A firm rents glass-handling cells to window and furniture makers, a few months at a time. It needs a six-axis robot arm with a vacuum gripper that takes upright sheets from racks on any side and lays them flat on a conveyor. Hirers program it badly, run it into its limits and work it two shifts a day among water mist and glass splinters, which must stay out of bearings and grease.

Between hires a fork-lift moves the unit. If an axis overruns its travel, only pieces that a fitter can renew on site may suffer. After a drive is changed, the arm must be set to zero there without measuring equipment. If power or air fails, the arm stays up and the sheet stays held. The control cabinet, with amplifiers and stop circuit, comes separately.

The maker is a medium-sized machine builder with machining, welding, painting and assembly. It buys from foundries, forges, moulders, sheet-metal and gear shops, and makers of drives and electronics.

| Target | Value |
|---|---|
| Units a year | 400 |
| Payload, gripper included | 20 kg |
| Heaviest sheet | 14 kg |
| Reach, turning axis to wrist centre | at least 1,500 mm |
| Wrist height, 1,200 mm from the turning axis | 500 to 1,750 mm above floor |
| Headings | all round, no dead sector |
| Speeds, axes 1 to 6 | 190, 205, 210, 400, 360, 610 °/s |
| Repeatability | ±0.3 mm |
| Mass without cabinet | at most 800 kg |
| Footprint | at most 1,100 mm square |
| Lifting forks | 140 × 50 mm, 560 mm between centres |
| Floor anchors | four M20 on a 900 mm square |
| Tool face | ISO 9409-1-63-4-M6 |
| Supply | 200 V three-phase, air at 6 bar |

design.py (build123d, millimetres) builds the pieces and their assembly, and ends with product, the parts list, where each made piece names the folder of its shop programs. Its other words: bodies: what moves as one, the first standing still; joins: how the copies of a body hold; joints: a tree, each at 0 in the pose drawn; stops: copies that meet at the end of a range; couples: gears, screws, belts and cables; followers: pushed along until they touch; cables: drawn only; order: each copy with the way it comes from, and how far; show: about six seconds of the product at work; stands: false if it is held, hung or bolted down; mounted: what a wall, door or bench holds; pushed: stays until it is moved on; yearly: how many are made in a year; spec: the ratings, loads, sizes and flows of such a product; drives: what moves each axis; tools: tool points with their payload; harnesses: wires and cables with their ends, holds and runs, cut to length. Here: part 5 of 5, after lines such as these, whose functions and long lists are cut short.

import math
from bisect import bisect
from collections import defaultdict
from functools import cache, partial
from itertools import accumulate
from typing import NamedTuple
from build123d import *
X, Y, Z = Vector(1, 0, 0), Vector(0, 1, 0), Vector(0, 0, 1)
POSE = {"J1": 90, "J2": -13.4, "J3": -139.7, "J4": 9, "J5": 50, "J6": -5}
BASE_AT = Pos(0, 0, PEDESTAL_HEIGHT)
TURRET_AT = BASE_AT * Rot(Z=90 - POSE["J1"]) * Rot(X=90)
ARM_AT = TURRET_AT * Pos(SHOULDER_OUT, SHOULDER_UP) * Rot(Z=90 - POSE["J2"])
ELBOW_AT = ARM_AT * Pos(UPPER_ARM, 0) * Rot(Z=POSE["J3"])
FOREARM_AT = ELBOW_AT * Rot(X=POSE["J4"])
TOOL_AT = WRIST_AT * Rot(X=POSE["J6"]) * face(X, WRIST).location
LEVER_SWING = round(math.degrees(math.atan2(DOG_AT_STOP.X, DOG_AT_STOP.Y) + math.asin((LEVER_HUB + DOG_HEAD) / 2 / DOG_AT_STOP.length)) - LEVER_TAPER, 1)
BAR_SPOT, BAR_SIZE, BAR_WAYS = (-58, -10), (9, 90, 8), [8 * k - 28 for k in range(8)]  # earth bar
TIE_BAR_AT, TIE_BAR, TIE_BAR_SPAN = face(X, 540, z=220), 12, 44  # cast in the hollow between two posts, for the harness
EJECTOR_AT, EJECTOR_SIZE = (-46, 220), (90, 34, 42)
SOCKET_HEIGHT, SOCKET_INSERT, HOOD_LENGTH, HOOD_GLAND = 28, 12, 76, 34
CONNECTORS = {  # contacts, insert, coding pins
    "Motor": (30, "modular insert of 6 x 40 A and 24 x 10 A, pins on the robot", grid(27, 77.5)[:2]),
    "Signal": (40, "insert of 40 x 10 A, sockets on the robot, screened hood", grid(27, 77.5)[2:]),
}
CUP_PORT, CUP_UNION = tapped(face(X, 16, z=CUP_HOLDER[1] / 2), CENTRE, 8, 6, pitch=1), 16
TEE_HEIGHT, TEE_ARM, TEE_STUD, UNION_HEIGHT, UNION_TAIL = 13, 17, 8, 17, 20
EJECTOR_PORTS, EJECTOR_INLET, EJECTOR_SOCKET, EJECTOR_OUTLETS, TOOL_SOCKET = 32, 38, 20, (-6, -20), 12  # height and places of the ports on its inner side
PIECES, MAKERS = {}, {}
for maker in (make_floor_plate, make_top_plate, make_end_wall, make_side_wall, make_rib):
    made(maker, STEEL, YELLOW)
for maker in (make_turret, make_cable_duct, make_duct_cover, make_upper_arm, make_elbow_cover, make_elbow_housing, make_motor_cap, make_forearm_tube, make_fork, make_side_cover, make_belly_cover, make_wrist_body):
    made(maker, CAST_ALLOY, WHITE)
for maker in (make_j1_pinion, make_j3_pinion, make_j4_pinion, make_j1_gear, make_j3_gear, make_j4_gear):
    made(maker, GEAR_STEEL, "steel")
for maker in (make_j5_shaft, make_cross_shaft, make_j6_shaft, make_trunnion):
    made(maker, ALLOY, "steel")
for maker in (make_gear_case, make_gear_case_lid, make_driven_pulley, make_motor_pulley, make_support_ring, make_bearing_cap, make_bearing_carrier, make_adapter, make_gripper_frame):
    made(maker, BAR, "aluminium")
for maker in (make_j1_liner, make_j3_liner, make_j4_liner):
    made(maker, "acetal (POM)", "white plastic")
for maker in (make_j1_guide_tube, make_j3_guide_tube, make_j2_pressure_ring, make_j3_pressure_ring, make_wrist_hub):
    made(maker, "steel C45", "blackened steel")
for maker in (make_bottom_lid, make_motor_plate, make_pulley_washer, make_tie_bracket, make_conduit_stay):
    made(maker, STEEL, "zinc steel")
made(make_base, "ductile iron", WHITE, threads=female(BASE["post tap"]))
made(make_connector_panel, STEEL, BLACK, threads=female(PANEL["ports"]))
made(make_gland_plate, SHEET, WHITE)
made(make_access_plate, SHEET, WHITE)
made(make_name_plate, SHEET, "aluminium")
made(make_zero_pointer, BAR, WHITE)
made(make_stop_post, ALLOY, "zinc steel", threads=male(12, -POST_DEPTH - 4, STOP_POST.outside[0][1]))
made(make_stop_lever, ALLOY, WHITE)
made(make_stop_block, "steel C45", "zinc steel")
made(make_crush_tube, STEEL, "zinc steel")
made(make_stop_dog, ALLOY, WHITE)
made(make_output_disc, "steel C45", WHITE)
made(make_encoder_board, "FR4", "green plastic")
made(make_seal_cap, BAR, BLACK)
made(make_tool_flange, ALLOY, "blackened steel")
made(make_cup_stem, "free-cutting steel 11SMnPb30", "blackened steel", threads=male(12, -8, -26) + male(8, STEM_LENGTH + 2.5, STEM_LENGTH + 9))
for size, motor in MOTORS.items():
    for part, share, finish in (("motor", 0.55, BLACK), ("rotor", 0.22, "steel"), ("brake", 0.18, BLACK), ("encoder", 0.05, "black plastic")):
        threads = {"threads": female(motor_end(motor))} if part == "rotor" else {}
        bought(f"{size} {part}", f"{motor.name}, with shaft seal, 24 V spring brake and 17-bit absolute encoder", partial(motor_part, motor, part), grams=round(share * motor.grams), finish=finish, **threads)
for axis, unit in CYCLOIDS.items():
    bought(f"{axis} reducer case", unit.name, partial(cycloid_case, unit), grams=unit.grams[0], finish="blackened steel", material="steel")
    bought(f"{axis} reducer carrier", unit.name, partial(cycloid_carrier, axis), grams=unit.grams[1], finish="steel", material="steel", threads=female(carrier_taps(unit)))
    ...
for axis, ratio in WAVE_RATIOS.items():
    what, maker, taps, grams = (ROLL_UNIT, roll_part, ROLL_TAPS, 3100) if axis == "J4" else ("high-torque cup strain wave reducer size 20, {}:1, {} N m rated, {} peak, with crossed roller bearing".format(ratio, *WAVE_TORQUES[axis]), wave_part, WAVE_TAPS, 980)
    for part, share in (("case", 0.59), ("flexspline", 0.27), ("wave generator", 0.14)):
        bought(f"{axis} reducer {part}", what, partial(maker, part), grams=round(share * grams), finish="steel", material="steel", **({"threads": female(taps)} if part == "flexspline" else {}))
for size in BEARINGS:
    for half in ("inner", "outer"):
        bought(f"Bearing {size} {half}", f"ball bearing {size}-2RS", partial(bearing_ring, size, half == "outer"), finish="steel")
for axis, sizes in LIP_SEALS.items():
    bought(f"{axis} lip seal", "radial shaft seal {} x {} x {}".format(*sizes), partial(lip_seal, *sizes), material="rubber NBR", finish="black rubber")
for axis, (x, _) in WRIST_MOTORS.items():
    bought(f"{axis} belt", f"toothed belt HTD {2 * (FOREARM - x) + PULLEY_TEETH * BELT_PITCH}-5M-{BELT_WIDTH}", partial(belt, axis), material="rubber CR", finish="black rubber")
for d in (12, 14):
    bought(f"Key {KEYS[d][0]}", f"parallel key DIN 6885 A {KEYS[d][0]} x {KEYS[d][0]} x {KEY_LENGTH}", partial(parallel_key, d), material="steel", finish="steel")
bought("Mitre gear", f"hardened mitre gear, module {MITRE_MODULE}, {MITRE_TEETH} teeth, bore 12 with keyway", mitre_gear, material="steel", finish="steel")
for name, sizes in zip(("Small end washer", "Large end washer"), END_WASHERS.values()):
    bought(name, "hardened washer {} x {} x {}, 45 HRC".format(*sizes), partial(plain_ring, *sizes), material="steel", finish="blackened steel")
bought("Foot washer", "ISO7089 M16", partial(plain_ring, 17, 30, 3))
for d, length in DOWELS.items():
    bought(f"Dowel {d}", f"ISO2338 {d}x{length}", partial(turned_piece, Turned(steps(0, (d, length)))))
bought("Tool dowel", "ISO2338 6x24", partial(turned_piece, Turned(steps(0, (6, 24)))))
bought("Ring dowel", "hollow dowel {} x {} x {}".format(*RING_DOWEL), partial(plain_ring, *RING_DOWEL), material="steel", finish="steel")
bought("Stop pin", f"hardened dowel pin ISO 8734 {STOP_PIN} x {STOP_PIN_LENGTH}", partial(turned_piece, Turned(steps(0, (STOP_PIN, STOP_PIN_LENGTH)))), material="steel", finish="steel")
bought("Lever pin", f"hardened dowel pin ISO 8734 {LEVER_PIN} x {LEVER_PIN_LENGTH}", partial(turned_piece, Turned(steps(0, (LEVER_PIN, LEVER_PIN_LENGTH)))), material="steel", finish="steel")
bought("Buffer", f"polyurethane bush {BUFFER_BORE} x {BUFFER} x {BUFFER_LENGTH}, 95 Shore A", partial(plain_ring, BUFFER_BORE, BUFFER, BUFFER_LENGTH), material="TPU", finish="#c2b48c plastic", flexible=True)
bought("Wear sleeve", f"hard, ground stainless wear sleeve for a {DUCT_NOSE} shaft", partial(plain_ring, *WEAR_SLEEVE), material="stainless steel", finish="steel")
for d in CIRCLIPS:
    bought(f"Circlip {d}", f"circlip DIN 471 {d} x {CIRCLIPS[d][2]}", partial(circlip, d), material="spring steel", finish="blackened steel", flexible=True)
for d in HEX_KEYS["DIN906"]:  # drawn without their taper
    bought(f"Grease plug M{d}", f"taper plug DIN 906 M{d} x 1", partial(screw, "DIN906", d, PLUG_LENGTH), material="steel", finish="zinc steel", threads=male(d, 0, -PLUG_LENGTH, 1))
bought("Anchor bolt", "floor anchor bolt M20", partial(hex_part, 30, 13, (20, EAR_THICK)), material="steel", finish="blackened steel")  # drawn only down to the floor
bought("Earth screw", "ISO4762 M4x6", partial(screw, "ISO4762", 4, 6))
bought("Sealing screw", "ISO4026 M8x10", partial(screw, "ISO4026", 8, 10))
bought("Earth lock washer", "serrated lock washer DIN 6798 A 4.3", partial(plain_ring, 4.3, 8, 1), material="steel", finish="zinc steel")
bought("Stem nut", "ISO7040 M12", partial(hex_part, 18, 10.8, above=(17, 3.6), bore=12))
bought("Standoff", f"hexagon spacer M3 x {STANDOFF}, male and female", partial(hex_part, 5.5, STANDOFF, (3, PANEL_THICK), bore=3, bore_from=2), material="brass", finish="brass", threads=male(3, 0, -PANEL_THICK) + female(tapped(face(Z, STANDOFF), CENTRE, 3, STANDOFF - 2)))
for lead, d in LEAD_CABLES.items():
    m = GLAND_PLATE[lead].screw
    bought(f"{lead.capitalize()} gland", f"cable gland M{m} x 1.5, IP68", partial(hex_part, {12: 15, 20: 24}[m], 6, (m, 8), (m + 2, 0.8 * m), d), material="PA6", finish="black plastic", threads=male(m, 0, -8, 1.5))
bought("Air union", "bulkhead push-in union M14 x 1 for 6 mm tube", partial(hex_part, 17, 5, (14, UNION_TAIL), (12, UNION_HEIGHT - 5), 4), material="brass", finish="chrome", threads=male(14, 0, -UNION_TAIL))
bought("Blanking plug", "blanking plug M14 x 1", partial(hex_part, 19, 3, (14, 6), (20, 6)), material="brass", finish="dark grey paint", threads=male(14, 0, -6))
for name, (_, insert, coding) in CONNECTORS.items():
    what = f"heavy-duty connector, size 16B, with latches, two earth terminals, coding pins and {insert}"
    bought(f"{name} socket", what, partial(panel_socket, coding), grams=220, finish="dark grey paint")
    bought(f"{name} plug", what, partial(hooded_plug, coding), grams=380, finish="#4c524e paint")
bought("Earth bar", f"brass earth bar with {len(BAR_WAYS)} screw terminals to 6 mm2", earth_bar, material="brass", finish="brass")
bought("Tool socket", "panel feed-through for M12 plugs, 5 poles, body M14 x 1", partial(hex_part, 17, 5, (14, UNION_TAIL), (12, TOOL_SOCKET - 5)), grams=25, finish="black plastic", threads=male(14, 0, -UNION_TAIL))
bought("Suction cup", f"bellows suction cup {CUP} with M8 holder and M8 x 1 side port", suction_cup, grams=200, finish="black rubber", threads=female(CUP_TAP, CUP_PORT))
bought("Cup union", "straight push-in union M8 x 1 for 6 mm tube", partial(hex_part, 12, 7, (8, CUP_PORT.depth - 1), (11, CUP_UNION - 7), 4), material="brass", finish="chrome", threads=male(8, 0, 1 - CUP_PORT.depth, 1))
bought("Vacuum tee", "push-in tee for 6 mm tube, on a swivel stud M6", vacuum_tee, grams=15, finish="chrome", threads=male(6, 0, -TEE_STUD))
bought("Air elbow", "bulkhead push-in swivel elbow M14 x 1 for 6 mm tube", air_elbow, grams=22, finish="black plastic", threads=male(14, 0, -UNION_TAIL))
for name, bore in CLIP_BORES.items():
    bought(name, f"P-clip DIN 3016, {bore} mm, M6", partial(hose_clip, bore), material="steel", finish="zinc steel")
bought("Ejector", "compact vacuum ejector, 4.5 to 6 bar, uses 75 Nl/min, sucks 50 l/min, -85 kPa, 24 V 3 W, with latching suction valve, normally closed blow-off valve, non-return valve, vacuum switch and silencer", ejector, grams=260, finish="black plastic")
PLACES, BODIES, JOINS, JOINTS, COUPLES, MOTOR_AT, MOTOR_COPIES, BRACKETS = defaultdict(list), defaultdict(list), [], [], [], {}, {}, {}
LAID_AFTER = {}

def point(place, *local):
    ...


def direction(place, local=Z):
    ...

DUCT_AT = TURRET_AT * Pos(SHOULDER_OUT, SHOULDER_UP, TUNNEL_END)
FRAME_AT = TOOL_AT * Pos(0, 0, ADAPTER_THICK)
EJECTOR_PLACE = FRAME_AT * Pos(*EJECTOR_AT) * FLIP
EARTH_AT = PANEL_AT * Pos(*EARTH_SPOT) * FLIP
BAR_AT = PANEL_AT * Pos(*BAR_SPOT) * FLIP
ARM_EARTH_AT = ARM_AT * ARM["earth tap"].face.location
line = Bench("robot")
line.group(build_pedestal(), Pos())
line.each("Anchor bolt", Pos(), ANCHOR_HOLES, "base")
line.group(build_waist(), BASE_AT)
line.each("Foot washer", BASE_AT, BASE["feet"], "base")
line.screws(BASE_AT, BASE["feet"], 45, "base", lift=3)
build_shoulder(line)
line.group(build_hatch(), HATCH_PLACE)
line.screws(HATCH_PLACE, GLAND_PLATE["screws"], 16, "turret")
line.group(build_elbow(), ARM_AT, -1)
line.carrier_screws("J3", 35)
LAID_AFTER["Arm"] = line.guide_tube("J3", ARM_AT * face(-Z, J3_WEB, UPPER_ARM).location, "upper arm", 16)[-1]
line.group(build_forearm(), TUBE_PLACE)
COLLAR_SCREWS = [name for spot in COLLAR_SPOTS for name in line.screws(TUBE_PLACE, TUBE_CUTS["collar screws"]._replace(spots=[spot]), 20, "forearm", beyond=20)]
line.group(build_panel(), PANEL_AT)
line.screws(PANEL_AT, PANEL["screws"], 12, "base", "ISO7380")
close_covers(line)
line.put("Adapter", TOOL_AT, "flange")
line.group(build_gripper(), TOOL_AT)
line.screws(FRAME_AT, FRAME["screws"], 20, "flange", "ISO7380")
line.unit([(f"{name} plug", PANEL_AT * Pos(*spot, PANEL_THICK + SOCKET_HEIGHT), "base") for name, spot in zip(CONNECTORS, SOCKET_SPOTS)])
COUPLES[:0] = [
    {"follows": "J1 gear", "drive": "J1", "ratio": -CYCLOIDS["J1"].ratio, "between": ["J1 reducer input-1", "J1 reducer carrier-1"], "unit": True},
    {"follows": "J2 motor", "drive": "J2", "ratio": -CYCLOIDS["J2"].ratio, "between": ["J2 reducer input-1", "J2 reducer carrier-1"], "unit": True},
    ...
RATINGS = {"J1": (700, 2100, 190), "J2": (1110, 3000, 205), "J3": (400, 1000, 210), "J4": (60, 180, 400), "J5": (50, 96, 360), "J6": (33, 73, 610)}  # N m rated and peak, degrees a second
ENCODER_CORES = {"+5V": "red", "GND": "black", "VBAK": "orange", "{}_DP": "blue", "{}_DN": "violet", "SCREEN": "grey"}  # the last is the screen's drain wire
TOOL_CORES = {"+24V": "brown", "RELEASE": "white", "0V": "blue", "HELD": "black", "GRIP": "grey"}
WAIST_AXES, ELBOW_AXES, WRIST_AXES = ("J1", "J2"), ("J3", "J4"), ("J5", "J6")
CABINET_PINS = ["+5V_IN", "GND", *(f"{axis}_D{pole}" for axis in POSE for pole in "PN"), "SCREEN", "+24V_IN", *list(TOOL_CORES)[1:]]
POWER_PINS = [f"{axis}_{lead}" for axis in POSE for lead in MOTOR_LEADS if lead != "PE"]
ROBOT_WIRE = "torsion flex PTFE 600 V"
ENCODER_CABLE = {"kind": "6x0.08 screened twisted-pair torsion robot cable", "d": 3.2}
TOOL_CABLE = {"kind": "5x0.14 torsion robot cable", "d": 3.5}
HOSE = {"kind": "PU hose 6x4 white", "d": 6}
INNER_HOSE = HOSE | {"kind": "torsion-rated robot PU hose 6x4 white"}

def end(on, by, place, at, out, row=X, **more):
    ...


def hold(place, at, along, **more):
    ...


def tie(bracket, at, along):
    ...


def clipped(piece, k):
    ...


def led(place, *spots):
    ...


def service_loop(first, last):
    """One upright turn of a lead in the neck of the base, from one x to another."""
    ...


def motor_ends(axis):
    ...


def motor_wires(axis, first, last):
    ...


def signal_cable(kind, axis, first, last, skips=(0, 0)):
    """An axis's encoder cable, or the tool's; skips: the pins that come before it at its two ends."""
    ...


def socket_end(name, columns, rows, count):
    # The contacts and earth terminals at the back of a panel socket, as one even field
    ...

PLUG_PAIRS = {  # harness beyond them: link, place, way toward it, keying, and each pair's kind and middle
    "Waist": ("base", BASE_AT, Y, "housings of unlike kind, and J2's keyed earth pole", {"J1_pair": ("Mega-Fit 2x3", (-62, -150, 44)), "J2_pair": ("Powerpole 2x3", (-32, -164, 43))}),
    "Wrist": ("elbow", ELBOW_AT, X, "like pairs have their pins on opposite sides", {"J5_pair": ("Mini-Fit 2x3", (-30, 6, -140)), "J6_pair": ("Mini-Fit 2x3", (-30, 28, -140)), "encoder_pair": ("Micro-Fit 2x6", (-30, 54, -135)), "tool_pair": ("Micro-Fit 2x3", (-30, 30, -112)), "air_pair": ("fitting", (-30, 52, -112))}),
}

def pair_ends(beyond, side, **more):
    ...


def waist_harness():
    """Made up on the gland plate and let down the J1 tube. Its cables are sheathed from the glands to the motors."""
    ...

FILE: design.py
def arm_harness():
    """Drawn in from the base, while the covers are off."""
    wires = [["PE", f"power.{len(POWER_PINS) + k}", lug, "4 mm2 flex PTFE green-yellow"] for k, lug in ((1, "earth.1"), (2, "bar.8"))]
    wires.append(["PE", "bar.7", "arm_earth.1", f"AWG16 {ROBOT_WIRE} green-yellow"])
    for k, axis in enumerate(POSE, 1):
        for net, _, *rest in motor_wires(axis, "power", f"{axis}_motor" if axis in ELBOW_AXES else f"{axis}_pair"):
            wires.append([net, f"bar.{k}" if net == "PE" else f"power.{POWER_PINS.index(net) + 1}", *rest])
    count = len(ENCODER_CORES)
    cables = [
        *(signal_cable(ENCODER_CABLE, axis, "board", f"{axis}_encoder", (k * count, 0)) for k, axis in enumerate(ELBOW_AXES)),
        *(signal_cable(ENCODER_CABLE, axis, "board", "encoder_pair", ((2 + k) * count, k * count)) for k, axis in enumerate(WRIST_AXES)),
        signal_cable(TOOL_CABLE, None, "board", "tool_pair", (4 * count, 0)),
        {**INNER_HOSE, "from": "inlet", "to": "air_pair"},
    ]
    way_in = (BAR_SIZE[0] / 2, BAR_SIZE[2] / 2)
    ends = {
        "power": socket_end("Motor", 4, 8, len(POWER_PINS) + 2),
        "bar": end("Earth bar-1", "ferrule", BAR_AT, (way_in[0], 0, way_in[1]), X, Y, pins={str(k): point(BAR_AT, way_in[0], y, way_in[1]) for k, y in enumerate(BAR_WAYS, 1)}),
        "earth": end("Earth screw-2", "ring M4", EARTH_AT, (0, 0, 1), X, Z),
        "arm_earth": end("Earth screw-1", "ring M4", ARM_EARTH_AT, (0, 0, 1), X, Z),
        "board": {"board": "Encoder board-1", "ref": "J2"},
        "inlet": fitting("Air union", 1, (0, 0, -UNION_TAIL), -Z),
        **pair_ends("Waist", -1),
        **pair_ends("Wrist", -1, after=COLLAR_SCREWS[-1]),
        **{name: plug for axis in ELBOW_AXES for name, plug in motor_ends(axis).items()},
    }
    holds = {
        "panel": hold(BASE_AT, (-68, -165, 106), Y),
        "box": hold(BASE_AT, (-18, -150, 104), -Y),
        "base": tie("base", (-8.5, 8.5, 32), Y),
        "duct": tie("duct", (-8, 8.5, 30), Y),
        "shoulder": tie("arm", (-8.5, 8.5, 32), Y),
        "arm": hold(ARM_AT * TIE_BAR_AT.location, (-12.5, 0, 0), Z, tie="Upper arm-1"),
        "elbow": tie("elbow", (9.5, 8.5, 32), Y),
        "motors": hold(ELBOW_AT, (-115, 18, -24), -Z),
        "plugs": hold(ELBOW_AT, (-106, 28, -80), -Z),
    }
    runs = [
        {"via": ["power", 80, "panel"], "cover": "ties"},
        {"via": ["bar", 105, "panel"], "cover": "ties"},
        ["earth", 115, "panel"],
        {"via": ["panel", 180, *led(BASE_AT, (-70, -115, 110), (-42, -86, 110), (-15, -115, 108)), "box"], "cover": "ties"},
        *({"via": ["box", 130, f"{axis}_pair"], "cover": "ties"} for axis in WAIST_AXES),
        {"via": ["box", 225, *led(BASE_AT, (-12, -194, 74), (-6, -160, 44)), "base"], "cover": "braid"},
        {"via": ["board", 425, *service_loop(66, 42), "base"], "cover": "ties"},
        ["inlet", 495, *led(BASE_AT, (118, -192, 115)), *service_loop(84, 68), "base"],
        ["base", 675, *led(BASE_AT, (12, 0, 100)), *led(TURRET_AT, (9, 180, 0), (7, 295, -8), (12, 342, 30), (14, 330, 110), (14, 322, 200), (42, 338, 248)), "duct"],
        {"via": ["duct", 310, *led(DUCT_AT, (-14, -42, 38), (0, 0, -15)), *led(ARM_AT, (45, -6, 166)), "shoulder"], "cover": "braid"},
        {"via": ["shoulder", 395, *led(ARM_AT, (290, -36, 170), (470, -24, 208)), "arm"], "cover": "braid"},
        ["arm", 505, *led(ARM_AT, (640, -6, 238), (730, 0, 238), (768, 0, 195), (770, 0, 100)), *led(ELBOW_AT, (-1, 2, 40), (-35, 12, 12)), "elbow"],
        ["shoulder", 110, *led(ARM_AT, (200, -20, 160), (204, -38, 142)), "arm_earth"],
        {"via": ["elbow", 60, "motors"], "cover": "braid"},
        {"via": ["motors", 130, "J3_motor"], "cover": "ties"},
        ["motors", 155, "J3_encoder"],
        ["motors", 170, *led(ELBOW_AT, (-95, 48, -58), (-45, 80, -46)), "J4_motor"],
        ["motors", 140, *led(ELBOW_AT, (-98, 44, -52), (-62, 74, -40)), "J4_encoder"],
        {"via": ["motors", 60, "plugs"], "cover": "ties"},
        *(["plugs", 100, name] for name in PLUG_PAIRS["Wrist"][-1]),
    ]
    return {"name": "Arm", "after": LAID_AFTER["Arm"], "ends": ends, "holds": holds, "runs": runs, "wires": wires, "cables": cables}

def wrist_harness():
    """Fitted to the fork before the tube; its tail is drawn through J4 as the forearm is offered up, and is tied and plugged in the elbow."""
    wires = [wire for axis in WRIST_AXES for wire in motor_wires(axis, f"{axis}_pair", f"{axis}_motor")]
    cables = [
        *(signal_cable(ENCODER_CABLE, axis, "encoder_pair", f"{axis}_encoder", (k * len(ENCODER_CORES), 0)) for k, axis in enumerate(WRIST_AXES)),
        signal_cable(TOOL_CABLE, None, "tool_pair", "tool"),
        {**INNER_HOSE, "from": "air_pair", "to": "outlet"},
    ]
    ends = {
        **pair_ends("Wrist", 1, after=COLLAR_SCREWS[-1]),
        **{name: plug for axis in WRIST_AXES for name, plug in motor_ends(axis).items()},
        "outlet": fitting("Air elbow", 1, (0, 0, -UNION_TAIL), -Z),
        "tool": end("Tool socket-1", "M12 5", PLACES["Tool socket"][0], (0, 0, -UNION_TAIL), -Z),
    }
    holds = {
        "plugs": tie("plugs", (-6, 8.5, 32), Y) | {"after": COLLAR_SCREWS[-1]},
        "roll": tie("elbow", (-6, -8.5, 32), Y) | {"after": COLLAR_SCREWS[-1]},
        "fork": tie("fork", (-6, 0, 22), Z),
        "belly": hold(FOREARM_AT, (570, -8, 22), -Y),
    }
    runs = [
        *([name, tail, "plugs"] for name, tail in zip(PLUG_PAIRS["Wrist"][-1], (95, 100, 115, 105, 125))),
        {"via": ["plugs", 300, *led(ELBOW_AT, (20, -12, -100), (-70, -6, -100), (-108, -6, -60), (-116, -6, -14)), "roll"], "cover": "braid"},
        ["roll", 660, *led(ELBOW_AT, (10, -4, 4), (60, 0, 0), (200, 0, 0), (235, 0, 28), (262, -40, 0), (290, 0, -40), (318, 36, 0), (340, 10, 14)), "fork"],
        {"via": ["fork", 235, *led(FOREARM_AT, (455, 12, 4), (497, 37, 14), (545, 37, 20)), "belly"], "cover": "braid"},
        ["belly", 135, *led(FOREARM_AT, (566, -44, -3)), "outlet"],
        ["belly", 130, *led(FOREARM_AT, (574, -60, 12)), "tool"],
        ["belly", 105, *led(FOREARM_AT, (594, -62, 10)), "J5_motor"],
        ["belly", 105, *led(FOREARM_AT, (593, -62, 24)), "J5_encoder"],
        ["belly", 105, *led(FOREARM_AT, (547, -62, 9)), "J6_motor"],
        ["belly", 135, *led(FOREARM_AT, (552, -64, -5)), "J6_encoder"],
    ]
    return {"name": "Wrist", "after": LAID_AFTER["Wrist"], "ends": ends, "holds": holds, "runs": runs, "wires": wires, "cables": cables}


def signal_harness():
    colours = {net.format(axis): colour for axis in POSE for net, colour in (ENCODER_CORES | TOOL_CORES).items()}
    wires = [[net, f"signal.{pin}", f"board.{pin}", f"AWG24 PTFE {colours[net.removesuffix('_IN')]}", 0.5 if pin < 3 else 0.15 if "V" in net else 0.02] for pin, net in enumerate(CABINET_PINS, 1)]
    ends = {"signal": socket_end("Signal", 4, 5, len(wires)), "board": {"board": "Encoder board-1", "ref": "J1"}}
    return {"name": "Signal link", "after": "Earth screw-2", "ends": ends, "runs": [{"via": ["signal", 105, "board"], "cover": "twisted"}], "wires": wires}


def single(name, kind, first, last, *way, **more):
    return {"name": name, "ends": {"a": first, "b": last}, "runs": [["a", *way, "b"]], "cables": [{**kind, "from": "a", "to": "b"}], **more}


def fitting(piece, k, at, out):
    return end(f"{piece}-{k}", "fitting", PLACES[piece][k - 1], at, out, Y if out.X else X)


def floor_end(*at):
    return {"by": "open", "at": list(at), "out": [0, 1, 0]}


def hood_end(name):
    return end(f"{name} socket-1", f"heavy-duty {CONNECTORS[name][0]}", PLACES[f"{name} plug"][0], (0, 0, HOOD_LENGTH + HOOD_GLAND), Z, drawn=f"{name} plug-1", keyed="coding pins, and inserts of unlike kind and gender")


def tool_line():
    """Hose and cable in one corrugated conduit, clipped three times to the fork and once to the frame. Its one free loop stands behind the frame, and winds round the wrist as J6 turns."""
    side, conduit = EJECTOR_SIZE[1] / 2, "white conduit 16"
    ends = {
        "outlet": fitting("Air elbow", 1, (TEE_ARM, 0, TEE_HEIGHT), X),
        "socket": end("Tool socket-1", "M12 5", PLACES["Tool socket"][0], (0, 0, TOOL_SOCKET), Z, Y, exit=direction(PLACES["Tool socket"][0], X)),
        "inlet": fitting("Ejector", 1, (EJECTOR_INLET, side, EJECTOR_PORTS), Y),
        "valves": end("Ejector-1", "M12 5", EJECTOR_PLACE, (EJECTOR_SOCKET, side + TOOL_SOCKET, EJECTOR_PORTS), Y),
    }
    holds = {name: clipped("Hose clip", k) for k, name in enumerate(("fork", "neck", "cheek", "frame"), 1)}
    holds |= {name: clipped("Pair clip", k) for k, name in enumerate(("left", "right"), 1)}
    runs = [
        ["outlet", 58.5, "fork"],
        ["socket", 88, "fork"],
        {"via": ["fork", 275, *led(FOREARM_AT, (440, 30, -108), (418, -45, -80)), "neck"], "cover": conduit},
        {"via": ["neck", 450, *led(FOREARM_AT, (530, -96, 45), (640, -104, 10), (725, -62, -105)), "cheek"], "cover": conduit},
        {"via": ["cheek", 900, *led(FRAME_AT, (-125, -260, -90), (-215, -385, -105), (-185, -470, -120), (-55, -370, -115)), "frame"], "cover": conduit},
        ["frame", 135, "left", 165, "right"],
        ["right", 150, "inlet"],
        ["right", 105, "valves"],
    ]
    cables = [{**HOSE, "from": "outlet", "to": "inlet"}, signal_cable({"kind": "5x0.25 PUR robot cable", "d": 4.5}, None, "socket", "valves")]
    return {"name": "Tool line", "ends": ends, "holds": holds, "runs": runs, "cables": cables}


def vacuum_lines():
    """From the ejector to two tees behind the frame. The right cups' lines come forward through their window, the left ones round the frame's edge."""
    outlets = [fitting("Ejector", 1, (x, EJECTOR_SIZE[1] / 2, EJECTOR_PORTS), Y) for x in EJECTOR_OUTLETS]
    cups, by = [fitting("Cup union", k, (0, 0, CUP_UNION), Z) for k in range(1, 5)], partial(led, FRAME_AT)

    def arm(tee, way):
        return fitting("Vacuum tee", tee, way * TEE_ARM + Z * TEE_HEIGHT, way)

    return [
        single("Vacuum line 1", HOSE, outlets[0], arm(1, -Y), 265, *by((-52, 130, -26), (-72, 80, -16), (-112, 86, -13), (-104, 128, -13))),
        single("Vacuum line 2", HOSE, outlets[1], arm(2, X), 225, "clip", 185, holds={"clip": clipped("Line clip", 1)}),
        single("Cup line 1", HOSE, arm(1, -X), cups[0], 150, *by((-32, 162, -8), (-20, 160, 28))),
        single("Cup line 2", HOSE, arm(1, X), cups[1], 150, *by((-122, 162, -6), (-134, 170, 30))),
        single("Cup line 3", HOSE, arm(2, -Y), cups[2], 110, "clip", 140, *by((-236, -142, 3), (-236, -156, 38)), holds={"clip": clipped("Line clip", 2)}),
        single("Cup line 4", HOSE, arm(2, -X), cups[3], 160, *by((-74, -250, 2), (-45, -250, 44))),
    ]


HARNESSES = [
    waist_harness(),
    arm_harness(),
    wrist_harness(),
    signal_harness(),
    single("Motor cable", {"kind": "black motor and brake cable", "d": 20}, hood_end("Motor"), floor_end(-130, -640, 12), 575, [-70, -455, 345], [-72, -460, 240], [-100, -480, 110]),
    single("Signal cable", {"kind": "black signal cable", "d": 18}, hood_end("Signal"), floor_end(-105, -640, 11), 580, [0, -452, 345], [-25, -458, 240], [-70, -480, 110]),
    single("Air supply", HOSE, fitting("Air union", 1, (0, 0, UNION_HEIGHT), Z), floor_end(-80, -640, 4), 725, [120, -330, 445], [60, -425, 330], [-45, -480, 110]),
    tool_line(),
    *vacuum_lines(),
]

OUTSIDE_LINE = [
    ("base", BASE_AT, (184, -60, 3), Z),
    ("turret", TURRET_AT, (229, 365, 255), (0, 1, 0.3)),
    ("turret", TURRET_AT, (222, 505, 268), (-0.2, 1, -0.1)),
    ("upper arm", ARM_AT, (242, 1, 224), X),
    ("upper arm", ARM_AT, (420, 44, 228), (1, 0.3, -0.1)),
    ("upper arm", ARM_AT, (600, 88, 220), (1, 0.28, 0)),
    ("upper arm", ARM_AT, (770, 116, 185), (1, 0, -0.3)),
    ("upper arm", ARM_AT, (852, 81, 150), (1, -1, -0.4)),
    ("upper arm", ARM_AT, (882, 0, 133), (0, -1, -0.2)),
    ("elbow", ELBOW_AT, (-10, 112, 118), (1, 0.1, -0.2)),
    ("elbow", ELBOW_AT, (75, 108, 75), (1, -0.2, -0.4)),
    ("elbow", ELBOW_AT, (188, 76, 50), (1, -0.3, -0.2)),
    ("forearm", FOREARM_AT, (425, 62, 12), (1, 0.1, -0.2)),
]

# ---------------------------------------------------------------- the whole

if __name__ == "__main__":
    part = {name: maker() for name, maker in MAKERS.items()}
    assembly = Compound(children=[
        PLACES["Floor plate"][0] * part["Floor plate"],  # Floor plate-1
        PLACES["Top plate"][0] * part["Top plate"],  # Top plate-1
        *[place * part["End wall"] for place in PLACES["End wall"]],  # End wall
        *[place * part["Side wall"] for place in PLACES["Side wall"]],  # Side wall
        *[place * part["Rib"] for place in PLACES["Rib"]],  # Rib
        PLACES["Turret"][0] * part["Turret"],  # Turret-1
        PLACES["Cable duct"][0] * part["Cable duct"],  # Cable duct-1
        PLACES["Duct cover"][0] * part["Duct cover"],  # Duct cover-1
        PLACES["Upper arm"][0] * part["Upper arm"],  # Upper arm-1
        PLACES["Elbow cover"][0] * part["Elbow cover"],  # Elbow cover-1
        PLACES["Elbow housing"][0] * part["Elbow housing"],  # Elbow housing-1
        PLACES["Motor cap"][0] * part["Motor cap"],  # Motor cap-1
        PLACES["Forearm tube"][0] * part["Forearm tube"],  # Forearm tube-1
        PLACES["Fork"][0] * part["Fork"],  # Fork-1
        *[place * part["Side cover"] for place in PLACES["Side cover"]],  # Side cover
        PLACES["Belly cover"][0] * part["Belly cover"],  # Belly cover-1
        PLACES["Wrist body"][0] * part["Wrist body"],  # Wrist body-1
        PLACES["J1 pinion"][0] * part["J1 pinion"],  # J1 pinion-1
        PLACES["J3 pinion"][0] * part["J3 pinion"],  # J3 pinion-1
        PLACES["J4 pinion"][0] * part["J4 pinion"],  # J4 pinion-1
        PLACES["J1 gear"][0] * part["J1 gear"],  # J1 gear-1
        PLACES["J3 gear"][0] * part["J3 gear"],  # J3 gear-1
        PLACES["J4 gear"][0] * part["J4 gear"],  # J4 gear-1
        PLACES["J5 shaft"][0] * part["J5 shaft"],  # J5 shaft-1
        PLACES["Cross shaft"][0] * part["Cross shaft"],  # Cross shaft-1
        PLACES["J6 shaft"][0] * part["J6 shaft"],  # J6 shaft-1
        PLACES["Trunnion"][0] * part["Trunnion"],  # Trunnion-1
        PLACES["Gear case"][0] * part["Gear case"],  # Gear case-1
        PLACES["Gear case lid"][0] * part["Gear case lid"],  # Gear case lid-1
        *[place * part["Driven pulley"] for place in PLACES["Driven pulley"]],  # Driven pulley
        *[place * part["Motor pulley"] for place in PLACES["Motor pulley"]],  # Motor pulley
        PLACES["Support ring"][0] * part["Support ring"],  # Support ring-1
        PLACES["Bearing cap"][0] * part["Bearing cap"],  # Bearing cap-1
        PLACES["Bearing carrier"][0] * part["Bearing carrier"],  # Bearing carrier-1
        PLACES["Adapter"][0] * part["Adapter"],  # Adapter-1
        PLACES["Gripper frame"][0] * part["Gripper frame"],  # Gripper frame-1
        PLACES["J1 liner"][0] * part["J1 liner"],  # J1 liner-1
        PLACES["J3 liner"][0] * part["J3 liner"],  # J3 liner-1
        PLACES["J4 liner"][0] * part["J4 liner"],  # J4 liner-1
        PLACES["J1 guide tube"][0] * part["J1 guide tube"],  # J1 guide tube-1
        PLACES["J3 guide tube"][0] * part["J3 guide tube"],  # J3 guide tube-1
        PLACES["J2 pressure ring"][0] * part["J2 pressure ring"],  # J2 pressure ring-1
        PLACES["J3 pressure ring"][0] * part["J3 pressure ring"],  # J3 pressure ring-1
        PLACES["Wrist hub"][0] * part["Wrist hub"],  # Wrist hub-1
        PLACES["Bottom lid"][0] * part["Bottom lid"],  # Bottom lid-1
        *[place * part["Motor plate"] for place in PLACES["Motor plate"]],  # Motor plate
        *[place * part["Pulley washer"] for place in PLACES["Pulley washer"]],  # Pulley washer
        *[place * part["Tie bracket"] for place in PLACES["Tie bracket"]],  # Tie bracket
        *[place * part["Conduit stay"] for place in PLACES["Conduit stay"]],  # Conduit stay
        PLACES["Base"][0] * part["Base"],  # Base-1
        PLACES["Connector panel"][0] * part["Connector panel"],  # Connector panel-1
        PLACES["Gland plate"][0] * part["Gland plate"],  # Gland plate-1
        PLACES["Access plate"][0] * part["Access plate"],  # Access plate-1
        PLACES["Name plate"][0] * part["Name plate"],  # Name plate-1
        PLACES["Zero pointer"][0] * part["Zero pointer"],  # Zero pointer-1
        PLACES["Stop post"][0] * part["Stop post"],  # Stop post-1
        PLACES["Stop lever"][0] * part["Stop lever"],  # Stop lever-1
        PLACES["Stop block"][0] * part["Stop block"],  # Stop block-1
        *[place * part["Crush tube"] for place in PLACES["Crush tube"]],  # Crush tube
        PLACES["Stop dog"][0] * part["Stop dog"],  # Stop dog-1
        PLACES["Output disc"][0] * part["Output disc"],  # Output disc-1
        PLACES["Encoder board"][0] * part["Encoder board"],  # Encoder board-1
        PLACES["Seal cap"][0] * part["Seal cap"],  # Seal cap-1
        PLACES["Tool flange"][0] * part["Tool flange"],  # Tool flange-1
        *[place * part["Cup stem"] for place in PLACES["Cup stem"]],  # Cup stem
        PLACES["J1 motor"][0] * part["J1 motor"],  # J1 motor-1
        PLACES["J1 rotor"][0] * part["J1 rotor"],  # J1 rotor-1
        PLACES["J1 brake"][0] * part["J1 brake"],  # J1 brake-1
        PLACES["J1 encoder"][0] * part["J1 encoder"],  # J1 encoder-1
        PLACES["J2 motor"][0] * part["J2 motor"],  # J2 motor-1
        PLACES["J2 rotor"][0] * part["J2 rotor"],  # J2 rotor-1
        PLACES["J2 brake"][0] * part["J2 brake"],  # J2 brake-1
        PLACES["J2 encoder"][0] * part["J2 encoder"],  # J2 encoder-1
        PLACES["J3 motor"][0] * part["J3 motor"],  # J3 motor-1
        PLACES["J3 rotor"][0] * part["J3 rotor"],  # J3 rotor-1
        PLACES["J3 brake"][0] * part["J3 brake"],  # J3 brake-1
        PLACES["J3 encoder"][0] * part["J3 encoder"],  # J3 encoder-1
        *[place * part["Wrist motor"] for place in PLACES["Wrist motor"]],  # Wrist motor
        *[place * part["Wrist rotor"] for place in PLACES["Wrist rotor"]],  # Wrist rotor
        *[place * part["Wrist brake"] for place in PLACES["Wrist brake"]],  # Wrist brake
        *[place * part["Wrist encoder"] for place in PLACES["Wrist encoder"]],  # Wrist encoder
        PLACES["J1 reducer case"][0] * part["J1 reducer case"],  # J1 reducer case-1
        PLACES["J1 reducer carrier"][0] * part["J1 reducer carrier"],  # J1 reducer carrier-1
        PLACES["J1 reducer input"][0] * part["J1 reducer input"],  # J1 reducer input-1
        PLACES["J1 spigot O ring"][0] * part["J1 spigot O ring"],  # J1 spigot O ring-1
        PLACES["J1 face O ring"][0] * part["J1 face O ring"],  # J1 face O ring-1
        PLACES["J1 tube O ring"][0] * part["J1 tube O ring"],  # J1 tube O ring-1
        PLACES["J2 reducer case"][0] * part["J2 reducer case"],  # J2 reducer case-1
        PLACES["J2 reducer carrier"][0] * part["J2 reducer carrier"],  # J2 reducer carrier-1
        PLACES["J2 reducer input"][0] * part["J2 reducer input"],  # J2 reducer input-1
        PLACES["J2 spigot O ring"][0] * part["J2 spigot O ring"],  # J2 spigot O ring-1
        PLACES["J2 face O ring"][0] * part["J2 face O ring"],  # J2 face O ring-1
        PLACES["J3 reducer case"][0] * part["J3 reducer case"],  # J3 reducer case-1
        PLACES["J3 reducer carrier"][0] * part["J3 reducer carrier"],  # J3 reducer carrier-1
        PLACES["J3 reducer input"][0] * part["J3 reducer input"],  # J3 reducer input-1
        PLACES["J3 spigot O ring"][0] * part["J3 spigot O ring"],  # J3 spigot O ring-1
        PLACES["J3 face O ring"][0] * part["J3 face O ring"],  # J3 face O ring-1
        PLACES["J3 tube O ring"][0] * part["J3 tube O ring"],  # J3 tube O ring-1
        PLACES["J4 reducer case"][0] * part["J4 reducer case"],  # J4 reducer case-1
        PLACES["J4 reducer flexspline"][0] * part["J4 reducer flexspline"],  # J4 reducer flexspline-1
        PLACES["J4 reducer wave generator"][0] * part["J4 reducer wave generator"],  # J4 reducer wave generator-1
        PLACES["J5 reducer case"][0] * part["J5 reducer case"],  # J5 reducer case-1
        PLACES["J5 reducer flexspline"][0] * part["J5 reducer flexspline"],  # J5 reducer flexspline-1
        PLACES["J5 reducer wave generator"][0] * part["J5 reducer wave generator"],  # J5 reducer wave generator-1
        PLACES["J6 reducer case"][0] * part["J6 reducer case"],  # J6 reducer case-1
        PLACES["J6 reducer flexspline"][0] * part["J6 reducer flexspline"],  # J6 reducer flexspline-1
        PLACES["J6 reducer wave generator"][0] * part["J6 reducer wave generator"],  # J6 reducer wave generator-1
        PLACES["Bearing 688 inner"][0] * part["Bearing 688 inner"],  # Bearing 688 inner-1
        PLACES["Bearing 688 outer"][0] * part["Bearing 688 outer"],  # Bearing 688 outer-1
        *[place * part["Bearing 6803 inner"] for place in PLACES["Bearing 6803 inner"]],  # Bearing 6803 inner
        *[place * part["Bearing 6803 outer"] for place in PLACES["Bearing 6803 outer"]],  # Bearing 6803 outer
        PLACES["Bearing 6808 inner"][0] * part["Bearing 6808 inner"],  # Bearing 6808 inner-1
        PLACES["Bearing 6808 outer"][0] * part["Bearing 6808 outer"],  # Bearing 6808 outer-1
        *[place * part["Bearing 6809 inner"] for place in PLACES["Bearing 6809 inner"]],  # Bearing 6809 inner
        *[place * part["Bearing 6809 outer"] for place in PLACES["Bearing 6809 outer"]],  # Bearing 6809 outer
        PLACES["Bearing 6810 inner"][0] * part["Bearing 6810 inner"],  # Bearing 6810 inner-1
        PLACES["Bearing 6810 outer"][0] * part["Bearing 6810 outer"],  # Bearing 6810 outer-1
        PLACES["Bearing 6814 inner"][0] * part["Bearing 6814 inner"],  # Bearing 6814 inner-1
        PLACES["Bearing 6814 outer"][0] * part["Bearing 6814 outer"],  # Bearing 6814 outer-1
        PLACES["J1 lip seal"][0] * part["J1 lip seal"],  # J1 lip seal-1
        PLACES["J3 lip seal"][0] * part["J3 lip seal"],  # J3 lip seal-1
        PLACES["J4 lip seal"][0] * part["J4 lip seal"],  # J4 lip seal-1
        PLACES["J5 lip seal"][0] * part["J5 lip seal"],  # J5 lip seal-1
        PLACES["J6 lip seal"][0] * part["J6 lip seal"],  # J6 lip seal-1
        PLACES["Duct lip seal"][0] * part["Duct lip seal"],  # Duct lip seal-1
        PLACES["J5 belt"][0] * part["J5 belt"],  # J5 belt-1
        PLACES["J6 belt"][0] * part["J6 belt"],  # J6 belt-1
        *[place * part["Key 4"] for place in PLACES["Key 4"]],  # Key 4
        *[place * part["Key 5"] for place in PLACES["Key 5"]],  # Key 5
        *[place * part["Mitre gear"] for place in PLACES["Mitre gear"]],  # Mitre gear
        *[place * part["Small end washer"] for place in PLACES["Small end washer"]],  # Small end washer
        *[place * part["Large end washer"] for place in PLACES["Large end washer"]],  # Large end washer
        *[place * part["Foot washer"] for place in PLACES["Foot washer"]],  # Foot washer
        *[place * part["Dowel 4"] for place in PLACES["Dowel 4"]],  # Dowel 4
        *[place * part["Dowel 6"] for place in PLACES["Dowel 6"]],  # Dowel 6
        *[place * part["Dowel 8"] for place in PLACES["Dowel 8"]],  # Dowel 8
        *[place * part["Dowel 12"] for place in PLACES["Dowel 12"]],  # Dowel 12
        PLACES["Tool dowel"][0] * part["Tool dowel"],  # Tool dowel-1
        *[place * part["Ring dowel"] for place in PLACES["Ring dowel"]],  # Ring dowel
        PLACES["Stop pin"][0] * part["Stop pin"],  # Stop pin-1
        PLACES["Lever pin"][0] * part["Lever pin"],  # Lever pin-1
        PLACES["Buffer"][0] * part["Buffer"],  # Buffer-1
        PLACES["Wear sleeve"][0] * part["Wear sleeve"],  # Wear sleeve-1
        PLACES["Circlip 12"][0] * part["Circlip 12"],  # Circlip 12-1
        PLACES["Circlip 40"][0] * part["Circlip 40"],  # Circlip 40-1
        *[place * part["Grease plug M8"] for place in PLACES["Grease plug M8"]],  # Grease plug M8
        *[place * part["Grease plug M10"] for place in PLACES["Grease plug M10"]],  # Grease plug M10
        *[place * part["Anchor bolt"] for place in PLACES["Anchor bolt"]],  # Anchor bolt
        *[place * part["Earth screw"] for place in PLACES["Earth screw"]],  # Earth screw
        *[place * part["Sealing screw"] for place in PLACES["Sealing screw"]],  # Sealing screw
        *[place * part["Earth lock washer"] for place in PLACES["Earth lock washer"]],  # Earth lock washer
        *[place * part["Stem nut"] for place in PLACES["Stem nut"]],  # Stem nut
        *[place * part["Standoff"] for place in PLACES["Standoff"]],  # Standoff
        *[place * part["Motor gland"] for place in PLACES["Motor gland"]],  # Motor gland
        *[place * part["Encoder gland"] for place in PLACES["Encoder gland"]],  # Encoder gland
        PLACES["Air union"][0] * part["Air union"],  # Air union-1
        *[place * part["Blanking plug"] for place in PLACES["Blanking plug"]],  # Blanking plug
        PLACES["Motor socket"][0] * part["Motor socket"],  # Motor socket-1
        PLACES["Motor plug"][0] * part["Motor plug"],  # Motor plug-1
        PLACES["Signal socket"][0] * part["Signal socket"],  # Signal socket-1
        PLACES["Signal plug"][0] * part["Signal plug"],  # Signal plug-1
        PLACES["Earth bar"][0] * part["Earth bar"],  # Earth bar-1
        PLACES["Tool socket"][0] * part["Tool socket"],  # Tool socket-1
        *[place * part["Suction cup"] for place in PLACES["Suction cup"]],  # Suction cup
        *[place * part["Cup union"] for place in PLACES["Cup union"]],  # Cup union
        *[place * part["Vacuum tee"] for place in PLACES["Vacuum tee"]],  # Vacuum tee
        PLACES["Air elbow"][0] * part["Air elbow"],  # Air elbow-1
        *[place * part["Hose clip"] for place in PLACES["Hose clip"]],  # Hose clip
        *[place * part["Pair clip"] for place in PLACES["Pair clip"]],  # Pair clip
        *[place * part["Line clip"] for place in PLACES["Line clip"]],  # Line clip
        PLACES["Ejector"][0] * part["Ejector"],  # Ejector-1
        *[place * part["Cap screw M5x16"] for place in PLACES["Cap screw M5x16"]],  # Cap screw M5x16
        *[place * part["Cap screw M10x45"] for place in PLACES["Cap screw M10x45"]],  # Cap screw M10x45
        *[place * part["Cap screw M10x30"] for place in PLACES["Cap screw M10x30"]],  # Cap screw M10x30
        *[place * part["Cap screw M6x20"] for place in PLACES["Cap screw M6x20"]],  # Cap screw M6x20
        *[place * part["Button screw M6x14"] for place in PLACES["Button screw M6x14"]],  # Button screw M6x14
        *[place * part["Cap screw M8x25"] for place in PLACES["Cap screw M8x25"]],  # Cap screw M8x25
        *[place * part["Cap screw M10x60"] for place in PLACES["Cap screw M10x60"]],  # Cap screw M10x60
        *[place * part["Cap screw M4x8"] for place in PLACES["Cap screw M4x8"]],  # Cap screw M4x8
        *[place * part["Button screw M4x8"] for place in PLACES["Button screw M4x8"]],  # Button screw M4x8
        *[place * part["Button screw M3x6"] for place in PLACES["Button screw M3x6"]],  # Button screw M3x6
        *[place * part["Cap screw M12x40"] for place in PLACES["Cap screw M12x40"]],  # Cap screw M12x40
        *[place * part["Cap screw M4x12"] for place in PLACES["Cap screw M4x12"]],  # Cap screw M4x12
        *[place * part["Button screw M5x12"] for place in PLACES["Button screw M5x12"]],  # Button screw M5x12
        *[place * part["Cap screw M16x45"] for place in PLACES["Cap screw M16x45"]],  # Cap screw M16x45
        *[place * part["Cap screw M10x40"] for place in PLACES["Cap screw M10x40"]],  # Cap screw M10x40
        *[place * part["Cap screw M6x8"] for place in PLACES["Cap screw M6x8"]],  # Cap screw M6x8
        *[place * part["Cap screw M5x12"] for place in PLACES["Cap screw M5x12"]],  # Cap screw M5x12
        *[place * part["Cap screw M8x35"] for place in PLACES["Cap screw M8x35"]],  # Cap screw M8x35
        *[place * part["Button screw M5x10"] for place in PLACES["Button screw M5x10"]],  # Button screw M5x10
        *[place * part["Cap screw M4x20"] for place in PLACES["Cap screw M4x20"]],  # Cap screw M4x20
        *[place * part["Cap screw M8x30"] for place in PLACES["Cap screw M8x30"]],  # Cap screw M8x30
        *[place * part["Cap screw M5x25"] for place in PLACES["Cap screw M5x25"]],  # Cap screw M5x25
        *[place * part["Cap screw M10x35"] for place in PLACES["Cap screw M10x35"]],  # Cap screw M10x35
        *[place * part["Cap screw M4x16"] for place in PLACES["Cap screw M4x16"]],  # Cap screw M4x16
        *[place * part["Cap screw M5x60"] for place in PLACES["Cap screw M5x60"]],  # Cap screw M5x60
        *[place * part["Cap screw M4x10"] for place in PLACES["Cap screw M4x10"]],  # Cap screw M4x10
        *[place * part["Cap screw M4x40"] for place in PLACES["Cap screw M4x40"]],  # Cap screw M4x40
        *[place * part["Cap screw M5x10"] for place in PLACES["Cap screw M5x10"]],  # Cap screw M5x10
        *[place * part["Cap screw M3x6"] for place in PLACES["Cap screw M3x6"]],  # Cap screw M3x6
        *[place * part["Cap screw M5x20"] for place in PLACES["Cap screw M5x20"]],  # Cap screw M5x20
        *[place * part["Button screw M6x20"] for place in PLACES["Button screw M6x20"]],  # Button screw M6x20
    ])

product = {
    "name": "Six-axis glass-handling robot on a pedestal",
    "yearly": 400,
    "pieces": PIECES,
    "bodies": dict(BODIES),
    # Captive dowels (m6), keys (P9) and lip seals are pressed by their makers' oversize, but drawn at the nominal size
    # Screws take thread-locker, and motor flanges, covers and plugs a liquid gasket; neither is drawn
    "joins": JOINS,
    "joints": sorted(JOINTS, key=lambda joint: (joint["name"] not in POSE, joint["name"])),
    "stops": [{"joint": "stop lever", "at": side * LEVER_SWING, "between": ["Lever pin-1", "Base-1"]} for side in (1, -1)],
    "followers": [{"joint": "stop lever", "between": ["Stop lever-1", "Stop dog-1"], "pushed": True}],
    "couples": COUPLES,
    "drives": [{"joint": axis, "by": MOTOR_COPIES[axis][:2], "rated": rated, "peak": peak, "speed": speed, "brake": True, **({"with": "J5"} if axis == "J6" else {})} for axis, (rated, peak, speed) in RATINGS.items()],
    "tools": [{"on": "Tool flange-1", "at": point(TOOL_AT), "payload_kg": 20}],
    "harnesses": HARNESSES,
    "cables": [{"d": 4, "finish": "white plastic", "through": [[link, point(place, *at), direction(place, way)] for link, place, at, way in OUTSIDE_LINE]}],
    "order": line.steps,
    "stands": False,  # anchored to the floor, inside the cell's fence
    "mounted": ["Floor plate-1", *(f"Anchor bolt-{k}" for k in range(1, 5))],
    "show": [
        {"move": {"J2": 35, "J3": 45, "J4": -9, "J5": -24, "J6": 5}, "seconds": 1.3},
        {"move": {"J2": 12, "J3": 42, "J5": -44}, "seconds": 0.8},
        {"move": {"J1": -90, "J2": 24, "J3": 40, "J4": 171, "J5": 20, "J6": -85}, "seconds": 1.6},
        {"move": {"J2": 52, "J3": 52, "J5": 4}, "seconds": 0.9},
        {"move": {"J1": -185, "J2": 15, "J3": 35, "J4": 80, "J5": -10, "J6": 0}, "seconds": 1.3},
        {"move": dict.fromkeys(POSE, 0), "seconds": 1.8},
    ],
    # 230 kg of arm, and an estimated 470 kg of pedestal and 4 kg of gripper.
    "spec": {"grams": 704000, "volts": 200, "mates": [["Tool flange-1", "PCD 63"]], "flows": [{"of": "air", "bar": 6, "in": point(PLACES["Air union"][0]), "out": point(PLACES["Air elbow"][0])}]},
}
